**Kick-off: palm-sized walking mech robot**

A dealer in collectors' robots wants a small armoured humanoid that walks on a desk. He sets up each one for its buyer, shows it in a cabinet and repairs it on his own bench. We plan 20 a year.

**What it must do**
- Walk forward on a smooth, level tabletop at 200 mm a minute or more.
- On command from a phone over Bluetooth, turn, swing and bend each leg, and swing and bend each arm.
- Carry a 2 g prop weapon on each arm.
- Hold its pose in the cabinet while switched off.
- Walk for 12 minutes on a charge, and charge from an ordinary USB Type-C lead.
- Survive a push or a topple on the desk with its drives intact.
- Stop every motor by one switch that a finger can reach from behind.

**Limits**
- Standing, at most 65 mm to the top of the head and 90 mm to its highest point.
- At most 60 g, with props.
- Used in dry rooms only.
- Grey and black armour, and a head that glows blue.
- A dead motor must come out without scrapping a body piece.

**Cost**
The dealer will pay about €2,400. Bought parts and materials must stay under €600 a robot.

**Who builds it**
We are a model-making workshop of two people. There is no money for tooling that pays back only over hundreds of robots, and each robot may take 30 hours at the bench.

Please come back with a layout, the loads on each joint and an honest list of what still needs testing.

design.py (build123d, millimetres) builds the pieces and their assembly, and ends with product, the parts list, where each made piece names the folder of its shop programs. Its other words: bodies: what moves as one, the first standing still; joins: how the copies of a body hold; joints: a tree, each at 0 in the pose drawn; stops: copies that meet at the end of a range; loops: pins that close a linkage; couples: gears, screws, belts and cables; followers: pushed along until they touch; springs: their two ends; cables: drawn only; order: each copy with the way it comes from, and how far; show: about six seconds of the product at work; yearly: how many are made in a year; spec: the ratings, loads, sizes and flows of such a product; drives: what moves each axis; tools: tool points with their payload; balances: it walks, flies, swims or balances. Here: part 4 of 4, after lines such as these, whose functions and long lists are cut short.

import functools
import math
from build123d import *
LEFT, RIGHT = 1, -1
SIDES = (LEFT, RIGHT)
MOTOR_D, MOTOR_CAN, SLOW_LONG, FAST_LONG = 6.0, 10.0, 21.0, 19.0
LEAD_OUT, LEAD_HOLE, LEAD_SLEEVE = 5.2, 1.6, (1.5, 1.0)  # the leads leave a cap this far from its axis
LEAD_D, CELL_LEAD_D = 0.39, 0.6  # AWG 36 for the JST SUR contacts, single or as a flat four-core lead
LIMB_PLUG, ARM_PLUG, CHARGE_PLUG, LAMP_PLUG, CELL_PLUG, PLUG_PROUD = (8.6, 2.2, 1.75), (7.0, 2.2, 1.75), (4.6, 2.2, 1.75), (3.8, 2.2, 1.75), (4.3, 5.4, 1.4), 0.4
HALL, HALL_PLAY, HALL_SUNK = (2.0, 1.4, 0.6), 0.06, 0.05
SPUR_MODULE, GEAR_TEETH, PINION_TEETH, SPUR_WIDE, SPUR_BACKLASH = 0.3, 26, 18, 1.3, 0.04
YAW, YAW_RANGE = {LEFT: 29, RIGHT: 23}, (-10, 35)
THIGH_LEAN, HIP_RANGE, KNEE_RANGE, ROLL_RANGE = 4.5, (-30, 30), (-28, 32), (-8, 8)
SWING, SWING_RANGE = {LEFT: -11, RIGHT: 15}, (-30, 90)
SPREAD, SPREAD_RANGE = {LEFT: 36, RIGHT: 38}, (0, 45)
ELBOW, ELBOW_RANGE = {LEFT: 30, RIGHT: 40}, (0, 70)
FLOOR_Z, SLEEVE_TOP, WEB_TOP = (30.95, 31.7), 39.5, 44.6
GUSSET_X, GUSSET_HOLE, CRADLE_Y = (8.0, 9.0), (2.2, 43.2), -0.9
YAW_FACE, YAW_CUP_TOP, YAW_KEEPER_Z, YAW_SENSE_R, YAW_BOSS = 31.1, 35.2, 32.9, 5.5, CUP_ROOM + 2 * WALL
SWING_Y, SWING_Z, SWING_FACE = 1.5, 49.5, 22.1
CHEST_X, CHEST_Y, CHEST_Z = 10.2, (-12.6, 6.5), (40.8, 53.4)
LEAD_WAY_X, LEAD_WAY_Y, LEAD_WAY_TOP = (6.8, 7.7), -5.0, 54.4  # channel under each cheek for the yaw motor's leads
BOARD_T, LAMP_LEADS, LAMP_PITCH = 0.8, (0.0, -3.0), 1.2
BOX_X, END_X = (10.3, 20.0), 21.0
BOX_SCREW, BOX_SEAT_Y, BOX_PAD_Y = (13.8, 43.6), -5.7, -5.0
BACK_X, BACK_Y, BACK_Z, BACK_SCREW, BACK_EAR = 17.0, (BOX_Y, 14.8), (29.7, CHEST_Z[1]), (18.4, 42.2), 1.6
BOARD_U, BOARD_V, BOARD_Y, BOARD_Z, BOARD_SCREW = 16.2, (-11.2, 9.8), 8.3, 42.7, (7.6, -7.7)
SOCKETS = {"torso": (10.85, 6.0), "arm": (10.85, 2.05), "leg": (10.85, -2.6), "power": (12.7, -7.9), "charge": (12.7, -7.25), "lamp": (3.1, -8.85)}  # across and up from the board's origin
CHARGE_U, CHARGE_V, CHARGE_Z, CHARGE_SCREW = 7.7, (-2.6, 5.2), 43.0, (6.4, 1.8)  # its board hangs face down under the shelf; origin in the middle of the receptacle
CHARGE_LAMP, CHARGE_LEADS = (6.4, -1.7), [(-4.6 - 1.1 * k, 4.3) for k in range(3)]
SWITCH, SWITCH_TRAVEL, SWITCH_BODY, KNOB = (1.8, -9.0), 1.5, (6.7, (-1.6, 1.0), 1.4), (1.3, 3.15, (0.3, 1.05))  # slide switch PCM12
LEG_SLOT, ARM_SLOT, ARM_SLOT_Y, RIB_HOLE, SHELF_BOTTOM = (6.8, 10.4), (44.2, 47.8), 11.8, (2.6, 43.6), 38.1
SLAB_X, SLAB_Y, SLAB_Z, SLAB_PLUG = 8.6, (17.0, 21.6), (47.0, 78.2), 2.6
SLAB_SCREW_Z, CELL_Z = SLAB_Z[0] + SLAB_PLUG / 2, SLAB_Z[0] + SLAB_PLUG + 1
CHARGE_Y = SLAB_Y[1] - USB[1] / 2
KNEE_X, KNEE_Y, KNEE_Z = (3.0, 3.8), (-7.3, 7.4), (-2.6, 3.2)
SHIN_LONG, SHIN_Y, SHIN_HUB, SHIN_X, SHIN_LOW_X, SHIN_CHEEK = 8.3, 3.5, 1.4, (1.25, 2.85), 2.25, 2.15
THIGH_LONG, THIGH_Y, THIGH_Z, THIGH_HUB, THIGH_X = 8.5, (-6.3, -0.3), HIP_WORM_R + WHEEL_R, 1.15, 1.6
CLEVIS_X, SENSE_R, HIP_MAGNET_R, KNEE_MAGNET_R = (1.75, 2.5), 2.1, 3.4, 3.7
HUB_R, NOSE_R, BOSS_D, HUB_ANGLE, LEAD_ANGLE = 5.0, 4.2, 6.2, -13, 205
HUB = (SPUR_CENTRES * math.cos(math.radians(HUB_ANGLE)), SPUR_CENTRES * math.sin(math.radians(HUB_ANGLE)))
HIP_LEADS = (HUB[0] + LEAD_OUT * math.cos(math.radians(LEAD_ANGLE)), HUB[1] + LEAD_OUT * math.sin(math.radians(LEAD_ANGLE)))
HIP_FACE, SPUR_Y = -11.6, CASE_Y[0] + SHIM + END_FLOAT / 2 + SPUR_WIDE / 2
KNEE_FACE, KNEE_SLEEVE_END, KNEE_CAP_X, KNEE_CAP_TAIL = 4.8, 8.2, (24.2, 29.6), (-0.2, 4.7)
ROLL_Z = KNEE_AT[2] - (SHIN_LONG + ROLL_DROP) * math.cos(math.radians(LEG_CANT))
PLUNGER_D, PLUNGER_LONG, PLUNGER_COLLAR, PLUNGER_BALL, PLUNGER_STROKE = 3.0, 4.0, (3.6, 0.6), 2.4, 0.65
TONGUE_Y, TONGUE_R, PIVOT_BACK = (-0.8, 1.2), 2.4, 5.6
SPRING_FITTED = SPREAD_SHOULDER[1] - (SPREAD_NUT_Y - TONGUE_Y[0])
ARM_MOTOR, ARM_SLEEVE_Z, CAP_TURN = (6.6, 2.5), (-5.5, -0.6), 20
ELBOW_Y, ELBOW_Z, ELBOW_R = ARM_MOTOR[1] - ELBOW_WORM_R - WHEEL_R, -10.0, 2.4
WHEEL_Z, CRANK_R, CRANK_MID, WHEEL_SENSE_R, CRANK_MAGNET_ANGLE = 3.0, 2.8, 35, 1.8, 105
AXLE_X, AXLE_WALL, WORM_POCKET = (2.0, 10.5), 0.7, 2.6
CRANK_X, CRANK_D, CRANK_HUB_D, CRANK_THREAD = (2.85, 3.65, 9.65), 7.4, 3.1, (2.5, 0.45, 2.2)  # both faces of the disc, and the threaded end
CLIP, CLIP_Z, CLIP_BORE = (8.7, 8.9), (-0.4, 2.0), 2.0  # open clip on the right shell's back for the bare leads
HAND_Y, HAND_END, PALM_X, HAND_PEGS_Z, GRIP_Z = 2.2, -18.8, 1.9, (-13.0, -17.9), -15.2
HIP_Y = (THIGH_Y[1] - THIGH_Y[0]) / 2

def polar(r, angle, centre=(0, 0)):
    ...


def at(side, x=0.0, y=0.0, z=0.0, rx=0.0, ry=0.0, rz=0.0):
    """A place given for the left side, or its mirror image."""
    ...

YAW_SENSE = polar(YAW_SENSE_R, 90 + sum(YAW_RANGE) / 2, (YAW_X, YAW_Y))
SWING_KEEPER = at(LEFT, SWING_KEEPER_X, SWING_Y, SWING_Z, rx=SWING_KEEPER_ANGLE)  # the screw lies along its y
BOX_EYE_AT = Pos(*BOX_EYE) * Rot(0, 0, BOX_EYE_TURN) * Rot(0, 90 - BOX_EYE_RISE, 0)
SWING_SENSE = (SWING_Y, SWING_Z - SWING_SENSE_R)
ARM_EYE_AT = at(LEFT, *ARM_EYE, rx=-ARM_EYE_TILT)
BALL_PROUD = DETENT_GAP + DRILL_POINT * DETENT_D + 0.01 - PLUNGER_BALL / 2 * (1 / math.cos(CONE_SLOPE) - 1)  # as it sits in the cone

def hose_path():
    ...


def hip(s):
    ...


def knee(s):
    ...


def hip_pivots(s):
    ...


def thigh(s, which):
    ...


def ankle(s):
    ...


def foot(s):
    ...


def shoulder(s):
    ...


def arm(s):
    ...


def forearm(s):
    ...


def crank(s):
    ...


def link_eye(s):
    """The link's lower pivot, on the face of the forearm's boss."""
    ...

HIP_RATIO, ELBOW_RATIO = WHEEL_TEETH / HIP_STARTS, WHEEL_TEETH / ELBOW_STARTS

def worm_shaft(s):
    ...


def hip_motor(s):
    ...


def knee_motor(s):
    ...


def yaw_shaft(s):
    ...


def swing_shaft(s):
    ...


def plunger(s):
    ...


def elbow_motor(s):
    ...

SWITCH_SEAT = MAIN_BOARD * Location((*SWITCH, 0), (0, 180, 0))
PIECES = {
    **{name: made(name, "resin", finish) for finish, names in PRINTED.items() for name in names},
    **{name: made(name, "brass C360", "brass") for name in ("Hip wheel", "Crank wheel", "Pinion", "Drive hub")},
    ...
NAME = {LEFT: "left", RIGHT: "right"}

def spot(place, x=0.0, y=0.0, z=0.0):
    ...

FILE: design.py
def way(place, x=0.0, y=0.0, z=0.0):
    return [round(v, 6) for v in (Rot(*place.orientation) * Pos(x, y, z)).position]


def copy(s, name, pair=0):
    """That side's copy of a piece, from its first, second or later pair; a ~ in the name stands for the side."""
    return name.replace("~", NAME[s]) + "-1" if "~" in name else f"{name}-{2 * pair + (1 if s == LEFT else 2)}"


def side_bodies(s):
    c = functools.partial(copy, s)
    left = s == LEFT
    bodies = {
        "hip": [c("Hip block ~"), c("Slow motor shaft"), c("Drive hub"), c("Clutch ring"), c("Yaw magnet"), c("Hall sensor", 1), c("Thigh pin", 2), c("Thigh pin", 3)],
        "thigh": [c("Thigh"), c("Hip wheel"), c("Wheel pin")],
        "thigh stay": [c("Thigh stay"), c("Magnet")],
        "knee block": [c("Knee block ~"), c("Gear cover ~"), c("Knee cap ~"), c("Fast motor"), c("Hip cap"), c("Lead sleeve"), c("Slow motor", 1), c("Hall sensor", 2),
                       c("Thigh pin"), c("Thigh pin", 1), c("Knee stub pin"), c("Knee pin"), c("Cover dowel"), c("Cover dowel", 1)],
        "hip worm": [c("Worm shaft"), c("Pinion"), c("Hip shim"), c("Hip shim", 1)],
        "hip rotor": [c("Fast motor shaft"), c("Motor gear")],
        "shin": [c("Shin"), c("Slow motor shaft", 1), c("Drive hub", 1), c("Clutch ring", 1)],
        "shin stay": [c("Shin stay"), c("Magnet", 1)],
        "ankle": [c("Ankle block ~"), c("Ankle pin"), c("Ankle pin", 1)],
        "foot": [c("Foot ~"), c("Sole"), c("Short pin"), c("Short pin", 1), c("Ankle plunger")],
        "detent ball": [c("Ankle plunger ball")],
        "shoulder": [c("Shoulder link ~"), c("Slow motor shaft", 2), c("Drive hub", 2), c("Clutch ring", 2), c("Swing magnet")],
        "upper arm": [c("Upper arm ~"), c("Shoulder shell ~"), c("Shoulder trim"), c("Fast motor", 1), c("Elbow cap"), c("Hall sensor", 3), c("Crank axle"),
                      c("Worm pivot"), c("Spread screw"), c("Spread nut"), c("Spread spring"), c("Cover screw", 3), *(["Hose-1"] if left else ["Box mount-1", "Shoulder box-1"])],
        "elbow rotor": [c("Fast motor shaft", 1), c("Elbow worm"), c("Elbow shim"), c("Elbow shim", 1)],
        "crank wheel": [c("Crank"), c("Crank wheel"), c("Clutch spring"), c("Clutch nut"), c("Link pin", 1), c("Magnet", 2)],
        "elbow link": [c("Elbow link")],
        "forearm": [c("Forearm"), c("Forearm core"), c("Elbow pin"), c("Link pin"),
                    *(["Hand-1", "Hand plate-1", "Weapon bracket-1", "Weapon-1", "Weapon back-1"] if left else ["Gun hand-1", "Hand plate-2", "Hand plate-3", "Gun-1"])],
    }
    return {f"{NAME[s]} {body}": copies for body, copies in bodies.items()}

def side_joins(s):
    c = functools.partial(copy, s)
    # Motors and their caps are bedded in silicone, which bears the peak torque with 0.15 MPa and peels off for repair.
    bedded = [
        (c("Slow motor"), "Frame-1"), (c("Slow motor", 2), "Frame-1"), (c("Slow motor", 1), c("Knee block ~")), (c("Fast motor"), c("Gear cover ~")), (c("Fast motor", 1), c("Upper arm ~")),
        (c("Knee cap ~"), c("Slow motor", 1)), (c("Hip cap"), c("Fast motor")), (c("Elbow cap"), c("Fast motor", 1)),
    ]
    glued = [
        (c("Grille"), "Chest-1"), (c("End plate ~"), c("Side box ~")), (c("Waist block"), c("Side box ~")), (c("Skirt ~"), "Groin-1"), (c("Skirt ~"), "Frame-1"),
        (c("Gear cover ~"), c("Knee block ~")), (c("Lead sleeve"), c("Gear cover ~")), (c("Pinion"), c("Worm shaft")), (c("Hip wheel"), c("Thigh")),
        (c("Sole"), c("Foot ~")), (c("Shoulder trim"), c("Shoulder shell ~")), (c("Forearm core"), c("Forearm")),
        *((c("Clutch ring", k), c(host)) for k, host in enumerate(("Hip block ~", "Shin", "Shoulder link ~"))), (c("Ankle plunger"), c("Foot ~")), (c("Spread nut"), c("Upper arm ~")),
        (c("Yaw magnet"), c("Hip block ~")), (c("Swing magnet"), c("Shoulder link ~")), *((c("Magnet", k), c(host)) for k, host in enumerate(("Thigh stay", "Shin stay", "Crank"))),
        (c("Hall sensor"), "Frame-1"), *((c("Hall sensor", k), c(host)) for k, host in enumerate(("Hip block ~", "Knee block ~", "Upper arm ~", "End plate ~"), 1)),
    ]
    pins = [
        *((c("Thigh pin", k), c("Knee block ~" if k < 2 else "Hip block ~")) for k in range(4)), (c("Wheel pin"), c("Thigh")), (c("Knee stub pin"), c("Knee block ~")), (c("Knee pin"), c("Knee block ~")),
        *((c(pin, k), c(host)) for pin, host in (("Ankle pin", "Ankle block ~"), ("Short pin", "Foot ~"), ("Cover dowel", "Knee block ~")) for k in range(2)),
        (c("Crank axle"), c("Upper arm ~")), (c("Worm pivot"), c("Upper arm ~")), (c("Elbow pin"), c("Forearm")), (c("Link pin"), c("Forearm")), (c("Link pin", 1), c("Crank")),
    ]
    pressed = [c("Fast motor shaft"), c("Motor gear"), "press"]  # the flat drives this gear, and its case keeps it on
    return [*([*pair, "glue"] for pair in bedded + glued + pins), pressed, *([c("Clutch ring", k), c("Drive hub", k), "clamp"] for k in range(3))]


def hinge(s, name, on, moves, place, axis=(1, 0, 0), limits=None, pose=0, **more):
    joint = {"name": f"{NAME[s]} {name}", "type": "hinge", "on": on if on == "torso" else f"{NAME[s]} {on}", "moves": f"{NAME[s]} {moves}", "at": spot(place), "axis": way(place, *axis)}
    return joint | ({"range": [end - pose for end in limits]} if limits else {}) | more


def side_joints(s):
    c, top = functools.partial(copy, s), Pos(0, 0, THIGH_LONG)
    return [
        hinge(s, "hip yaw", "torso", "hip", hip(s) * Pos(0, 0, FLOOR_Z[0]), (0, 0, s), YAW_RANGE, YAW[s]),
        hinge(s, "hip pitch", "hip", "thigh", thigh(s, 1) * top, limits=HIP_RANGE, pose=THIGH_LEAN),
        hinge(s, "thigh stay pin", "hip", "thigh stay", thigh(s, 0) * top),
        hinge(s, "thigh pin", "thigh", "knee block", thigh(s, 1)),
        hinge(s, "hip worm", "knee block", "hip worm", worm_shaft(s), (0, 0, 1)),
        hinge(s, "hip rotor", "knee block", "hip rotor", hip_motor(s), (0, 0, 1)),
        hinge(s, "knee", "knee block", "shin", knee(s) * Pos(0, -SHIN_Y), limits=KNEE_RANGE),
        hinge(s, "shin stay pin", "knee block", "shin stay", knee(s) * Pos(0, SHIN_Y)),
        hinge(s, "ankle pitch", "shin", "ankle", ankle(s) * Pos(0, -SHIN_Y)),
        hinge(s, "ankle roll", "ankle", "foot", foot(s) * Pos(0, 0, ROLL_Z), (0, s, 0), ROLL_RANGE, holds_by=[c("Ankle plunger ball"), c("Ankle block ~")], lifted=True),
        {"name": f"{NAME[s]} detent", "type": "slide", "on": f"{NAME[s]} foot", "moves": f"{NAME[s]} detent ball", "at": spot(plunger(s)), "axis": way(plunger(s), z=-1),
         "range": [round(end, 3) for end in (BALL_PROUD - PLUNGER_STROKE, BALL_PROUD)]},
        hinge(s, "shoulder swing", "torso", "shoulder", shoulder(s) * at(s, SWING_FACE), (-1, 0, 0), SWING_RANGE, SWING[s]),
        hinge(s, "shoulder spread", "shoulder", "upper arm", arm(s), (0, -s, 0), SPREAD_RANGE, SPREAD[s], holds_by=[c("Upper arm ~"), c("Shoulder link ~")]),
        hinge(s, "elbow", "upper arm", "forearm", forearm(s), (-1, 0, 0), ELBOW_RANGE, ELBOW[s]),
        hinge(s, "crank wheel", "upper arm", "crank wheel", crank(s) * at(s, ARM_MOTOR[0]), (-1, 0, 0)),
        hinge(s, "elbow link", "forearm", "elbow link", link_eye(s)),
        hinge(s, "elbow rotor", "upper arm", "elbow rotor", elbow_motor(s), (0, 0, 1)),
    ]


def side_loops(s):
    pins = [("thigh stay", "knee block", thigh(s, 0)), ("shin stay", "ankle", ankle(s) * Pos(0, SHIN_Y)), ("elbow link", "crank wheel", crank(s) * at(s, CRANK_X[1], 0, CRANK_R))]
    return [{"between": [f"{NAME[s]} {a}", f"{NAME[s]} {b}"], "at": spot(place), "axis": way(place, 1)} for a, b, place in pins]


def side_couples(s):
    meshes = [("hip worm", "thigh pin", HIP_RATIO, ("Worm shaft", "Hip wheel")), ("hip rotor", "hip worm", -PINION_TEETH / GEAR_TEETH, ("Motor gear", "Pinion")),
              ("elbow rotor", "crank wheel", ELBOW_RATIO, ("Elbow worm", "Crank wheel"))]
    return [{"follows": f"{NAME[s]} {follows}", "drive": f"{NAME[s]} {drive}", "ratio": ratio, "between": [copy(s, name) for name in pair]} for follows, drive, ratio, pair in meshes]


def side_stops(s):
    ends = [*(("ankle roll", end, "Foot ~", "Ankle block ~") for end in ROLL_RANGE), *(("shoulder spread", end - SPREAD[s], "Upper arm ~", "Shoulder link ~") for end in SPREAD_RANGE)]
    return [{"joint": f"{NAME[s]} {joint}", "at": end, "between": [copy(s, a), copy(s, b)]} for joint, end, a, b in ends]


def side_drives(s):
    """Speeds hold at the rated torque. Each peak is where the axis's clutch slips; at the hip pitch it is the controller's limit of 115 mA."""
    drives = [("hip yaw", "Slow", 0, 0.015, 0.025, 180), ("hip pitch", "Fast", 0, 0.010, 0.03, 140), ("knee", "Slow", 1, 0.015, 0.025, 180),
              ("shoulder swing", "Slow", 2, 0.015, 0.025, 180), ("elbow", "Fast", 1, 0.008, 0.02, 180)]
    return [{"joint": f"{NAME[s]} {joint}", "by": [copy(s, f"{kind} motor", pair), copy(s, f"{kind} motor shaft", pair)], "rated": rated, "peak": peak, "speed": speed}
            for joint, kind, pair, rated, peak, speed in drives]


def side_springs(s):
    ends = [(body, spot(arm(s), y=TONGUE_Y[0] - out)) for body, out in (("shoulder", 0), ("upper arm", SPRING_FITTED))]
    return [{"copy": copy(s, "Spread spring"), **{end: [f"{NAME[s]} {body}", place] for end, (body, place) in zip(("from", "to"), ends)}}]


def sided(items):
    return [item for s in SIDES for item in items(s)]


POWER = {"name": "power", "type": "slide", "on": "torso", "moves": "slider", "at": spot(SWITCH_SEAT), "axis": [1, 0, 0], "range": [0, SWITCH_TRAVEL], "holds_by": ["Switch knob-1", "Slide switch-1"]}
PLUGS = ["Limb plug-1", "Limb plug-2", "Limb plug-3", "Limb plug-4", "Arm plug-1", "Arm plug-2", "Cell plug-1", "Charge plug-1", "Lamp plug-1"]
HEADERS = [plug.replace("plug", "socket") for plug in PLUGS]
GLUED = [("Keel-1", "Chest-1"), ("Lamp board-1", "Chest-1"), ("Visor-1", "Chest-1"), ("Diffuser-1", "Head cap-1"), ("Head cap-1", "Visor-1"), ("Deck-1", "Chest-1"), ("Groin-1", "Frame-1"),
         ("Cell-1", "Back slab-1"), ("Hose-1", "Shoulder shell left-1"), ("End plate right-1", "Waist block-2"), ("Box mount-1", "Shoulder shell right-1"), ("Shoulder box-1", "Box mount-1"),
         ("Hand-1", "Forearm-1"), ("Hand plate-1", "Hand-1"), ("Weapon bracket-1", "Forearm-1"), ("Weapon-1", "Weapon bracket-1"), ("Weapon back-1", "Weapon-1"),
         ("Gun hand-1", "Forearm-2"), ("Hand plate-2", "Gun hand-1"), ("Hand plate-3", "Gun hand-1"), ("Gun-1", "Gun hand-1")]


def put(what, place=Location(), source=(0, 0, 1), travel=10, **more):
    """A step of the order; source is the way that the piece comes from, in that place's axes."""
    return {"put": [what] if isinstance(what, str) else list(what), "from": way(place, *source), "travel": travel} | more


def group(name, first, *steps):
    return {"group": name, "steps": [{"put": [first] if isinstance(first, str) else list(first)}, *steps]}


def motor(s, kind, pair):
    return [copy(s, f"{kind} motor", pair), copy(s, f"{kind} motor shaft", pair)]


def clutch_steps(s, pair, shaft):
    """The hub is pushed into its ring, and both go in from the motor's side."""
    name = f"{NAME[s]} clutch {pair + 1}"
    return [group(name, copy(s, "Clutch ring", pair), put(copy(s, "Drive hub", pair), shaft, (0, 0, -1))), put(f"@{name}", shaft, (0, 0, -1), 14)]


def leg_steps(s):
    c, k, n = functools.partial(copy, s), knee(s), NAME[s]
    out, inner, front, back, up, down = (s, 0, 0), (-s, 0, 0), (0, -1, 0), (0, 1, 0), (0, 0, 1), (0, 0, -1)
    return group(
        f"{n} leg", c("Knee block ~"),
        put(c("Hall sensor", 2), k, out),
        group(f"{n} worm", c("Worm shaft"), put(c("Pinion"), k, front), put(c("Hip shim"), k, front), put(c("Hip shim", 1), k, back)),
        put(f"@{n} worm", k, front, 16), put([c("Cover dowel"), c("Cover dowel", 1)], k, front),
        group(f"{n} hip drive", c("Gear cover ~"), put(motor(s, "Fast", 0), k, front), put(c("Motor gear"), k, back),
              put(c("Lead sleeve"), k, front), put(c("Hip cap"), k, front)),
        put(f"@{n} hip drive", k, front),
        group(f"{n} shin", c("Shin"), *clutch_steps(s, 1, knee_motor(s))),
        put(f"@{n} shin", k, down), put(motor(s, "Slow", 1), k, out), put(c("Knee stub pin"), k, inner),
        group(f"{n} shin stay", c("Shin stay"), put(c("Magnet", 1), k, out)),
        put(f"@{n} shin stay", k, down), put(c("Knee pin"), k, inner),
        group(f"{n} foot", c("Foot ~"), put(c("Sole"), source=down),
              {"put": [c("Ankle plunger"), c("Ankle plunger ball")], "path": [way(foot(s), y=PLUNGER_COLLAR[1] - PLUNGER_LONG - 0.1), [0, 0, 8]]},
              put(c("Ankle block ~"), aside={c("Ankle plunger ball"): way(plunger(s), z=-BALL_PROUD)}), put(c("Short pin"), foot(s), front, 12), put(c("Short pin", 1), foot(s), back, 12)),
        put(f"@{n} foot", k, down), put([c("Ankle pin"), c("Ankle pin", 1)], k, inner),
        put(c("Knee cap ~"), k, out, 26),
        group(f"{n} thigh", c("Thigh"), put(c("Hip wheel"), thigh(s, 1), down), put(c("Wheel pin"), k, inner)),
        put(f"@{n} thigh", k, up),
        group(f"{n} thigh stay", c("Thigh stay"), put(c("Magnet"), k, out)),
        put(f"@{n} thigh stay", k, up), put([c("Thigh pin"), c("Thigh pin", 1)], k, inner),
        group(f"{n} hip block", c("Hip block ~"), *clutch_steps(s, 0, yaw_shaft(s)), put(c("Yaw magnet")), put(c("Hall sensor", 1), k, out)),
        put(f"@{n} hip block", k, up), put([c("Thigh pin", 2), c("Thigh pin", 3)], k, inner),
    )


def arm_steps(s):
    c, a, f, n = functools.partial(copy, s), arm(s), forearm(s), NAME[s]
    out, inner, front, back, up, down = (s, 0, 0), (-s, 0, 0), (0, -1, 0), (0, 1, 0), (0, 0, 1), (0, 0, -1)
    fittings = {
        LEFT: [group("left hand", "Hand-1", put("Hand plate-1", f, out)), put("@left hand", f, down), put("Weapon bracket-1", f, out),
               group("weapon", "Weapon-1", put("Weapon back-1", f, back)), put("@weapon", f, out)],
        RIGHT: [put("Box mount-1", a, out), put("Shoulder box-1", a, out), group("right hand", "Gun hand-1", put("Hand plate-2", f, out), put("Hand plate-3", f, inner)),
                put("@right hand", f, down), put("Gun-1", f, front, 12)],
    }
    return group(
        f"{n} arm", c("Upper arm ~"),
        put(c("Hall sensor", 3), a, inner), put(c("Spread nut"), a, back),
        put(c("Elbow shim"), a, front, 12), put(c("Elbow worm"), a, front, 12), put(c("Elbow shim", 1), a, front, 12),
        put(c("Worm pivot"), a, up), put(motor(s, "Fast", 1), a, down, 12), put(c("Elbow cap"), a, down),
        group(f"{n} elbow linkage", c("Forearm"), put(c("Forearm core"), f, up), put(c("Elbow link"), a, out), put(c("Link pin"), a, out),
              group(f"{n} crank", c("Crank"), put(c("Magnet", 2), a, out)), put(f"@{n} crank", a, up), put(c("Link pin", 1), a, out),
              put(c("Crank wheel"), a, out), put(c("Clutch spring"), a, out), put(c("Clutch nut"), a, out)),
        put(f"@{n} elbow linkage", a, front, 16), put(c("Crank axle"), a, out), put(c("Elbow pin"), a, inner, 12),
        group(f"{n} shoulder link", c("Shoulder link ~"), *clutch_steps(s, 2, swing_shaft(s)), put(c("Swing magnet"), source=inner)),
        put(f"@{n} shoulder link", source=inner), put(c("Spread spring"), a, front), put(c("Spread screw"), a, front, 12),
        put(c("Shoulder shell ~"), a, up, 16), put(c("Cover screw", 3), a, back), put(c("Shoulder trim"), a, up),
        *fittings[s],
    )


def torso_steps(s):
    c, out = functools.partial(copy, s), (s, 0, 0)
    return [
        group(f"{NAME[s]} side box", c("Side box ~"), put(c("Waist block"), source=(0, 0, -1))),
        put(f"@{NAME[s]} side box", source=out, travel=14), put(c("Cover screw"), source=(0, -1, 0)),
        group(f"{NAME[s]} end plate", c("End plate ~"), put(c("Hall sensor", 4), source=(-s, 0, 0))), put(f"@{NAME[s]} end plate", source=out),
    ]


def pair(name, which=0):
    return [copy(s, name, which) for s in SIDES]


FRONT, BACK, BELOW = {"source": (0, -1, 0)}, {"source": (0, 1, 0)}, {"source": (0, 0, -1)}
ORDER = [
    {"put": ["Frame-1"]},
    put(pair("Hall sensor"), **BELOW),
    *(step for s in SIDES for step in (put(motor(s, "Slow", 0), travel=28, **BELOW), put(motor(s, "Slow", 2), source=(s, 0, 0), travel=22))),
    group("chest", "Chest-1", put("Keel-1", **FRONT), put(pair("Grille"), **FRONT), put("Lamp board-1"), put("Visor-1"),
          group("head", "Head cap-1", put("Diffuser-1", **BELOW)), put("@head")),
    put("@chest", travel=22, **FRONT), put(pair("Cover screw", 4), travel=16, **BACK),
    *sided(torso_steps),
    *(step for s in SIDES for step in (leg_steps(s), put(f"@{NAME[s]} leg", **BELOW), put(copy(s, "Keeper screw"), source=(s, 0, 0)))),
    *(step for s in SIDES for step in (arm_steps(s), put(f"@{NAME[s]} arm", source=(s, 0, 0), travel=14), put(copy(s, "Keeper screw", 1), SWING_KEEPER, (0, 1, 0)))),
    put("Hose-1", source=(0, 1, 0), travel=8),
    group("main board", "Main board-1", put(HEADERS, **BACK), put(["Slide switch-1", "Switch knob-1"], **FRONT)),
    put("@main board", **BACK), put(pair("Cover screw", 2), **BACK),
    # the cell's plug goes down the cover's duct before the slab is slid on
    group("back pack", "Back cover-1", put("Switch slider-1", travel=12, **FRONT),
          group("battery", "Back slab-1", put("Cell-1", travel=32, **BELOW)), put("@battery"), put("Cover screw-11", **BACK),
          group("charge board", "Charge board-1", put("USB socket-1", **BELOW)), put("@charge board", travel=18, **FRONT), put(["Cover screw-12", "Cover screw-13"], travel=16, **BELOW)),
    put(PLUGS, **BACK), put("@back pack", **BACK), put(pair("Cover screw", 1), **BACK), put("Deck-1"),
    group("apron", "Groin-1", *(put(copy(s, "Skirt ~"), source=(s, 0, 0)) for s in SIDES)), put("@apron", travel=8, **FRONT),
]


def stance(s, yaw, lean, bend, swing):
    """From the upright stance."""
    n = NAME[s]
    return {f"{n} hip yaw": yaw - YAW[s], f"{n} hip pitch": lean - THIGH_LEAN, f"{n} knee": bend, f"{n} shoulder swing": swing - SWING[s]}


# The shuffle: hip yaw, hip pitch, knee and shoulder swing at four beats, the right side two beats after the left. Unequal legs rock the body by 2 degrees, onto
# the inner edge of one sole and the outer edge of the other; the first then bears two thirds of the weight and stays, while hip and knee slide the second ahead
# and the hip yaws take out the twist. It gains 9 mm in four beats. The arms stay lifted, clear of the knee caps.
BEATS = [(8, 20, -22, 60), (32, 20, -22, 50), (30, -25, 0, 25), (5, 20, 24, 45)]
SHOW = [
    {"light": True, "move": {"left shoulder swing": 40, "right shoulder swing": 15, "left elbow": 10}, "seconds": 0.5},
    *({"move": stance(LEFT, *BEATS[k % 4]) | stance(RIGHT, *BEATS[(k + 2) % 4]), "seconds": 0.5} for k in range(8)),
    {"move": stance(LEFT, 20, -15, 15, 55) | stance(RIGHT, 20, -15, 15, 55) | {"left elbow": 30, "right elbow": -20}, "seconds": 0.6},
    {"move": {"left elbow": -15, "right elbow": 25}, "seconds": 0.5},
    {"move": {f"{NAME[s]} {joint}": 0 for s in SIDES for joint in ("hip yaw", "hip pitch", "knee", "shoulder swing", "elbow")}, "seconds": 0.7},
]


def run(body, place, s, *points):
    """Points of a cable's way, given for the left side in that place's axes."""
    return [(body, (place * Pos(s * x, y, z)).position) for x, y, z in points]


def lead(points, d, colour="black", off=0.0, across=(1, 2, 3)):
    """A lead along the points; off lays it beside that way, so that two make a pair."""
    places, through, across = [place for _, place in points], [], Vector(across)
    for k, (body, place) in enumerate(points):
        legs = [(b - a).normalized() for a, b in zip(places[max(k - 1, 0):k + 1], places[max(k - 1, 0) + 1:k + 2])]
        ahead = sum(legs, Vector()).normalized()
        across = (across - ahead * across.dot(ahead)).normalized()
        through.append([body, [round(v, 3) for v in place + across * off], [round(v, 3) for v in ahead]])
    return {"d": d, "finish": f"{colour} plastic", "through": through}


def twin(points, across=(1, 2, 3)):
    return [lead(points, LEAD_D, off=side * LEAD_D / 2, across=across) for side in SIDES]


PLUG_TOP, PLUG_BEND = BOARD_Y + BOARD_T + LIMB_PLUG[2] + PLUG_PROUD, 1.7


def into(s, plug, pin, source, turn=90, r=PLUG_BEND):
    """A turn onto a plug, coming from that angle about y."""
    bend = lambda angle: polar(r * (1 - math.cos(math.radians(angle))), source, (pin, BOARD_Z + SOCKETS[plug][1]))
    return run("torso", Location(), s, *((bend(angle)[0], PLUG_TOP + r * math.sin(math.radians(angle)), bend(angle)[1]) for angle in range(turn, -1, -30)))


def side_cables(s):
    n = NAME[s]
    torso = functools.partial(run, "torso", Location(), s)
    leg = functools.partial(run, f"{n} knee block", knee(s), s)
    limb = functools.partial(run, f"{n} upper arm", arm(s), s)

    def onto_torso_plug(height, pin):
        return into(s, "torso", pin, 90, 180, (height - BOARD_Z - SOCKETS["torso"][1]) / 2)

    def over_board(x, height, pin):
        """From behind the spine through the board's notch to the torso plug."""
        return torso((x - 1.6, 6.5, height), (x, 8.5, height)) + onto_torso_plug(height, pin)

    def up_leg(k):
        """A slack loop behind the leg, and through the cover's slot to the leg plug."""
        x, pin = LEG_SLOT[0] + 0.7 + 1.0 * k, 8.4 + 1.8 * k
        return torso((x + 1.5, 15.5, 18), (x + 1.2, 20, 20), (x + 0.8, 20.6, 24.2), (x + 0.4, 16.4, 26.2), (x, 13.2, 27.6), (x, 12.6, 30), (x, 12.6, 34.0), (x + 0.3, 12.9, 36.2)) + into(s, "leg", pin, 270 - 10 * k)

    def to_arm_plug(k):
        """From the shell's back in a slack loop (on the left in the hose, on the right through a clip), and through the cover's side."""
        d, pin = 0.9 * k - 0.45, 9.2 + 2.4 * k
        if s == LEFT:
            path = hose_path()
            beside = lambda t: path @ t + (path % t).cross(Vector(1, 0, -1)).normalized() * d
            loop = [*limb(((8.4, 7.5, -6.6), (7.3, 7.9, -6.3))[k]), *((f"{n} upper arm" if t < 0.1 else "torso", beside(t)) for t in (step / 16 for step in range(17))),
                    *torso((BACK_X - 0.2, ARM_SLOT_Y + 0.7 + d, sum(ARM_SLOT) / 2 - 0.2))]
        else:
            loop = [*limb(((8.7, 8.3, -1.5), (7.4, 9.3, -2.5))[k], *((CLIP[0], CLIP[1] + d, z) for z in CLIP_Z)), *run("torso", arm(s), s, (7.6, 9.4 + d, 4.0), (5, 10.2 + d, 4.4), (2, 11.6 + d, 2.6)),
                    *torso((27.6, 17.5 + d, 45.6), (24, 19 + d, 42.8), (20.8, 15.4 + d, 44.6), *((x, ARM_SLOT_Y + d, sum(ARM_SLOT) / 2) for x in (BACK_X + 0.4, BACK_X - 1)))]
        return [*loop, *torso((14.6, 12.6 + d / 2, 45.4)), *into(s, "arm", pin, 15 * k)]

    top, back, (lx, lz), way_x = YAW_FACE + SLOW_LONG, HIP_FACE - FAST_LONG, HIP_LEADS, sum(LEAD_WAY_X) / 2
    cap = lambda r: polar(r, LEAD_ANGLE, HUB)
    tail = lambda r: polar(r, 90 - CAP_TURN, ARM_MOTOR)
    end, inner, y, high = KNEE_FACE + SLOW_LONG, SWING_FACE - SLOW_LONG, SWING_Y + s, 51.6 - s * 0.45  # the shoulder motors' leads pass each other between their backs
    yaw_sensor, knee_sensor = (*YAW_SENSE, FLOOR_Z[1] + HALL[2]), (KNEE_X[1], SHIN_Y, -SENSE_R)
    motors = [
        *twin(torso((way_x, -3.5, top), (way_x, -3.3, 53.2), (way_x, -2.7, 53.75), (way_x, -1.9, 53.9), (way_x, 0, 53.5), (way_x, 2.4, 53.05), (way_x, 4.6, 52.8), (7.6, 6.6, 52.3), (7.9, 8.5, 52.1))
              + onto_torso_plug(52.1, 8.4), (1, 0, 0)),
        *twin(torso((inner, y, 48.4), (0.35, y, 48.6), (-0.2, y, 49.15), (-0.35, y + 0.05, 49.8), (-0.25, y + 0.55, high - 0.6), (0.1, y + 1.9, high), (1, 5.2, high), (2.8, 5.9, high)) + over_board(8.8, 51.8, 10.0), (0, 1, 0)),
        *twin(leg((cap(1.4)[0], back, cap(1.4)[1]), (cap(2.0)[0], back - 1.5, cap(2.0)[1]), (cap(3.4)[0], back - 2.1, cap(3.4)[1]), (cap(4.8)[0], back - 1.4, cap(4.8)[1]), (lx, back + 0.4, lz),
                  (lx, back + 4, lz), (lx, -11, lz), (1.6, -9, -4.0), (1.9, -7.65, -4.1), (3.0, -6.85, -4.15), (5.0, -4.6, -4.3), (5.3, -0.6, -3.2), (5.6, 2.0, -0.6), (5.0, 7.0, 1.4)) + up_leg(0), way(knee(s), -s * 0.42, 0, 0.91)),
        *twin(leg((end, -2.7, 1.1), (end + 1.5, -2.3, 1.7), (end + 2.1, -1.4, 2.9), (end + 1.4, -0.4, 4.0), (end - 0.5, 0.1, 4.2), (20, 0.3, 4.05), (11, 0.5, 3.9), (7.5, 2.6, 2.6), (6.0, 7.0, 2.0)) + up_leg(1)),
        *twin(limb((*tail(1.4), -FAST_LONG), (*tail(2.2), -FAST_LONG - 1.0), (*tail(3.4), -FAST_LONG - 1.3), (*tail(4.7), -FAST_LONG - 0.8), (*tail(LEAD_OUT), 0.6 - FAST_LONG), (*tail(LEAD_OUT), -16),
                   (8.4, 7.2, -9.5)) + to_arm_plug(0), (1, 0, 0)),
    ]
    sensors = [
        torso(yaw_sensor, (5.2, 1.0, 34.5), (3.6, 3.0, 40), (3.4, 5.6, 44.6), (3.8, 5.8, 47.5), (5.2, 5.7, 50.5)) + over_board(10, 51.8, 12.4),
        torso((END_X - HALL_SUNK - HALL[2], *SWING_SENSE), (18, 1.8, 44.2), (BOX_SCREW[0], *RIB_HOLE), (sum(GUSSET_X) / 2, *GUSSET_HOLE), (6.4, 1.8, 41.8), (6, 1.2, 38), (5.9, 0.8, 34.5), yaw_sensor),
        leg(knee_sensor, (5.4, 4.0, -1.9), (6.4, 6.0, -0.6), (6.6, 8.5, 1.2)) + up_leg(2),
        run(f"{n} hip", hip_pivots(s), s, (CLEVIS_X[0] + HALL_SUNK + HALL[2], -HIP_Y, -SENSE_R), (3.9, -2.5, -2.1), (4.6, -0.5, -2))
        + leg((4.8, 3, 10.6), (5, 10, 10), (5.2, 12, 5.5), (5.6, 7.2, 0.4), (5.2, 4.4, -1.6), knee_sensor),
        limb((AXLE_X[0], ELBOW_Y - 0.3, WHEEL_Z - WHEEL_SENSE_R), (0.9, -2.8, 2.0), (-1.0, -2.8, 2.1), (-2.2, -2.8, 0.3), (-1.6, -2.8, -1.7), (-0.6, -2.7, -3.4),
             (-0.8, -1.5, -6.2), (-1, 2, -7.2), (-0.5, 6, -7.2), (3.5, 7.8, -7.4))
        + to_arm_plug(1),
    ]
    return [*motors, *(lead(points, LEAD_D) for points in sensors)]


def lamp_lead(s):
    """Down through the torso, and round the board's lower edge to its plug."""
    x, y, pin = s * LAMP_PITCH / 2, LAMP_LEADS[1], SOCKETS["lamp"][0] + s * 0.4
    way_down = [(x, y, CHEST_Z[1]), (x / 3, y - 0.2, 50), (x / 2, y + 0.4, 44), (1.5 + x / 2, 1, 38), (pin, 4.8, 34.6), (pin, 6.4, 33), (pin, 7.3, 31.5), (pin, 8.7, 30.9), (pin, 10.2, 30.9)]
    return lead(run("torso", Location(), LEFT, *way_down) + into(LEFT, "lamp", pin, 270, 150, 1.45), LEAD_D, "blue" if s == LEFT else "black")


def cell_lead(k):
    x, (u, v), slab = 3.0 + 0.8 * k, SOCKETS["power"], sum(SLAB_Y) / 2
    z = BOARD_Z + v + 1.2 * (k - 1)
    way_in = [(x, slab, CELL_Z), (x, slab + 0.1, 47.2), (x, 18.0, 45.0), (x, 14.4, 44.4), (x, 12.2, 42.8), (x, 12.3, 40.4), (x + 1.2, 13.4, 38.0), (8, 13.7, z + 1), (11.4, 13.0, z)]
    return lead(run("torso", Location(), LEFT, *way_in, (u, BOARD_Y + BOARD_T + CELL_PLUG[2] + PLUG_PROUD, z)), CELL_LEAD_D, ("black", "white", "red")[k])


def charge_lead(k):
    """From the charge board, behind the right leg's leads, to its plug."""
    (u, v), (pin, level) = CHARGE_LEADS[k], SOCKETS["charge"]
    x, z = -u, BOARD_Z + level
    way_down = [(x, CHARGE_Y - v, CHARGE_Z - BOARD_T), (x + 0.2, 13.8, 40.4), (x + 2.0, 13.7, z + 2.2 + 0.4 * k), (9.8 + 0.6 * k, 13.6, z + 0.4 + 0.6 * k)]
    return lead(run("torso", Location(), RIGHT, *way_down) + into(RIGHT, "charge", pin + 0.8 * (k - 1), 180 - 20 * k, 60), LEAD_D, ("red", "black", "orange")[k])


TORSO_CABLES = [*map(lamp_lead, SIDES), *map(cell_lead, range(3)), *map(charge_lead, range(3))]

product = {
    "name": "Palm-sized armoured biped robot",
    "yearly": 20,
    "pieces": PIECES,
    "bodies": {"torso": ["Frame-1"], "slider": ["Switch slider-1", "Switch knob-1"], **side_bodies(LEFT), **side_bodies(RIGHT)},
    "joins": [*([*pair, "glue"] for pair in GLUED), *sided(side_joins), *([part, "Main board-1", "solder"] for part in (*HEADERS, "Slide switch-1")), ["USB socket-1", "Charge board-1", "solder"],
              *([plug, header, "press"] for plug, header in zip(PLUGS, HEADERS))],  # the plugs hold by friction and pull out by hand
    "joints": [*sided(side_joints), POWER],
    "loops": sided(side_loops),
    "couples": sided(side_couples),
    "stops": [*sided(side_stops), *({"joint": "power", "at": end, "between": ["Switch knob-1", "Slide switch-1"]} for end in POWER["range"])],
    "followers": [{"joint": f"{NAME[s]} detent", "between": [copy(s, "Ankle plunger ball"), copy(s, "Ankle block ~")], "toward": -1} for s in SIDES],
    # The conduit is glued into an eye at both ends, on the shell and on the side box. It only bends, and helps no drive.
    "springs": [*sided(side_springs), {"copy": "Hose-1", "from": ["left upper arm", spot(arm(LEFT) * ARM_EYE_AT)], "to": ["torso", spot(BOX_EYE_AT)]}],
    "drives": sided(side_drives),
    "balances": True,  # it walks by shuffling, a sole or its edge always at the floor; no axis rolls it onto one foot
    # Rails: the cell gives 3.7 V, 1.75 A at most, through a 1.5 A fuse and the MOSFET that the slide switch works; this feeds the bridges and the lamps (16 mA).
    # From the USB-C socket (5 V) a charger gives the cell 50 mA while its thermistor reads 0 to 45 C, and lights the lamp beside the socket. A regulator gives 3.0 V, 40 mA, to the radio module and the sensors.
    # The switch is the stop: it cuts every drive. A divider gives the module the cell's voltage.
    # Each motor has half a dual bridge of 0.7 A and two leads. Stalled at full duty it takes 213 mA (17.3 ohm with the bridge); the bridge trips only at 360 mA, on a short.
    # The controller sets the current by duty, in slow decay, from the cell's voltage and the axis's speed: 125 mA at most for a motor, 1.1 A for all ten.
    # Above 25 mA of idle current a 700:1 motor gives 0.26 N m/A: its rated torque at 83 mA and 224 deg/s. Hip pitch gives its own at 54 mA, the elbow at 50 mA.
    # U3 and U6 drive hip yaw and shoulder swing (torso plugs), U4 and U7 hip pitch and knee (leg plugs), U5 both elbows (arm plugs).
    # All ten axes have an absolute angle sensor, on three I2C buses (torso, legs, arms). One flat lead (3.0 V, ground, clock, data) runs from each plug to
    # its first sensor and on to the second: yaw then swing, knee then hip. Each contact thus takes one AWG 36 core.
    # The plugs are pressed onto a limb's leads once these are threaded. Soft glue relieves each lead where it leaves a cap, a sensor or the back cover.
    "cables": [*sided(side_cables), *TORSO_CABLES],
    "order": ORDER,
    "show": SHOW,
    "tools": [{"on": hand, "at": spot(forearm(s), z=GRIP_Z), "payload_kg": 0.002} for s, hand in ((LEFT, "Hand-1"), (RIGHT, "Gun hand-1"))],
    "spec": {"grams": 45, "volts": 3.7, "watts": 1.1, "run_hours": 0.2},
}
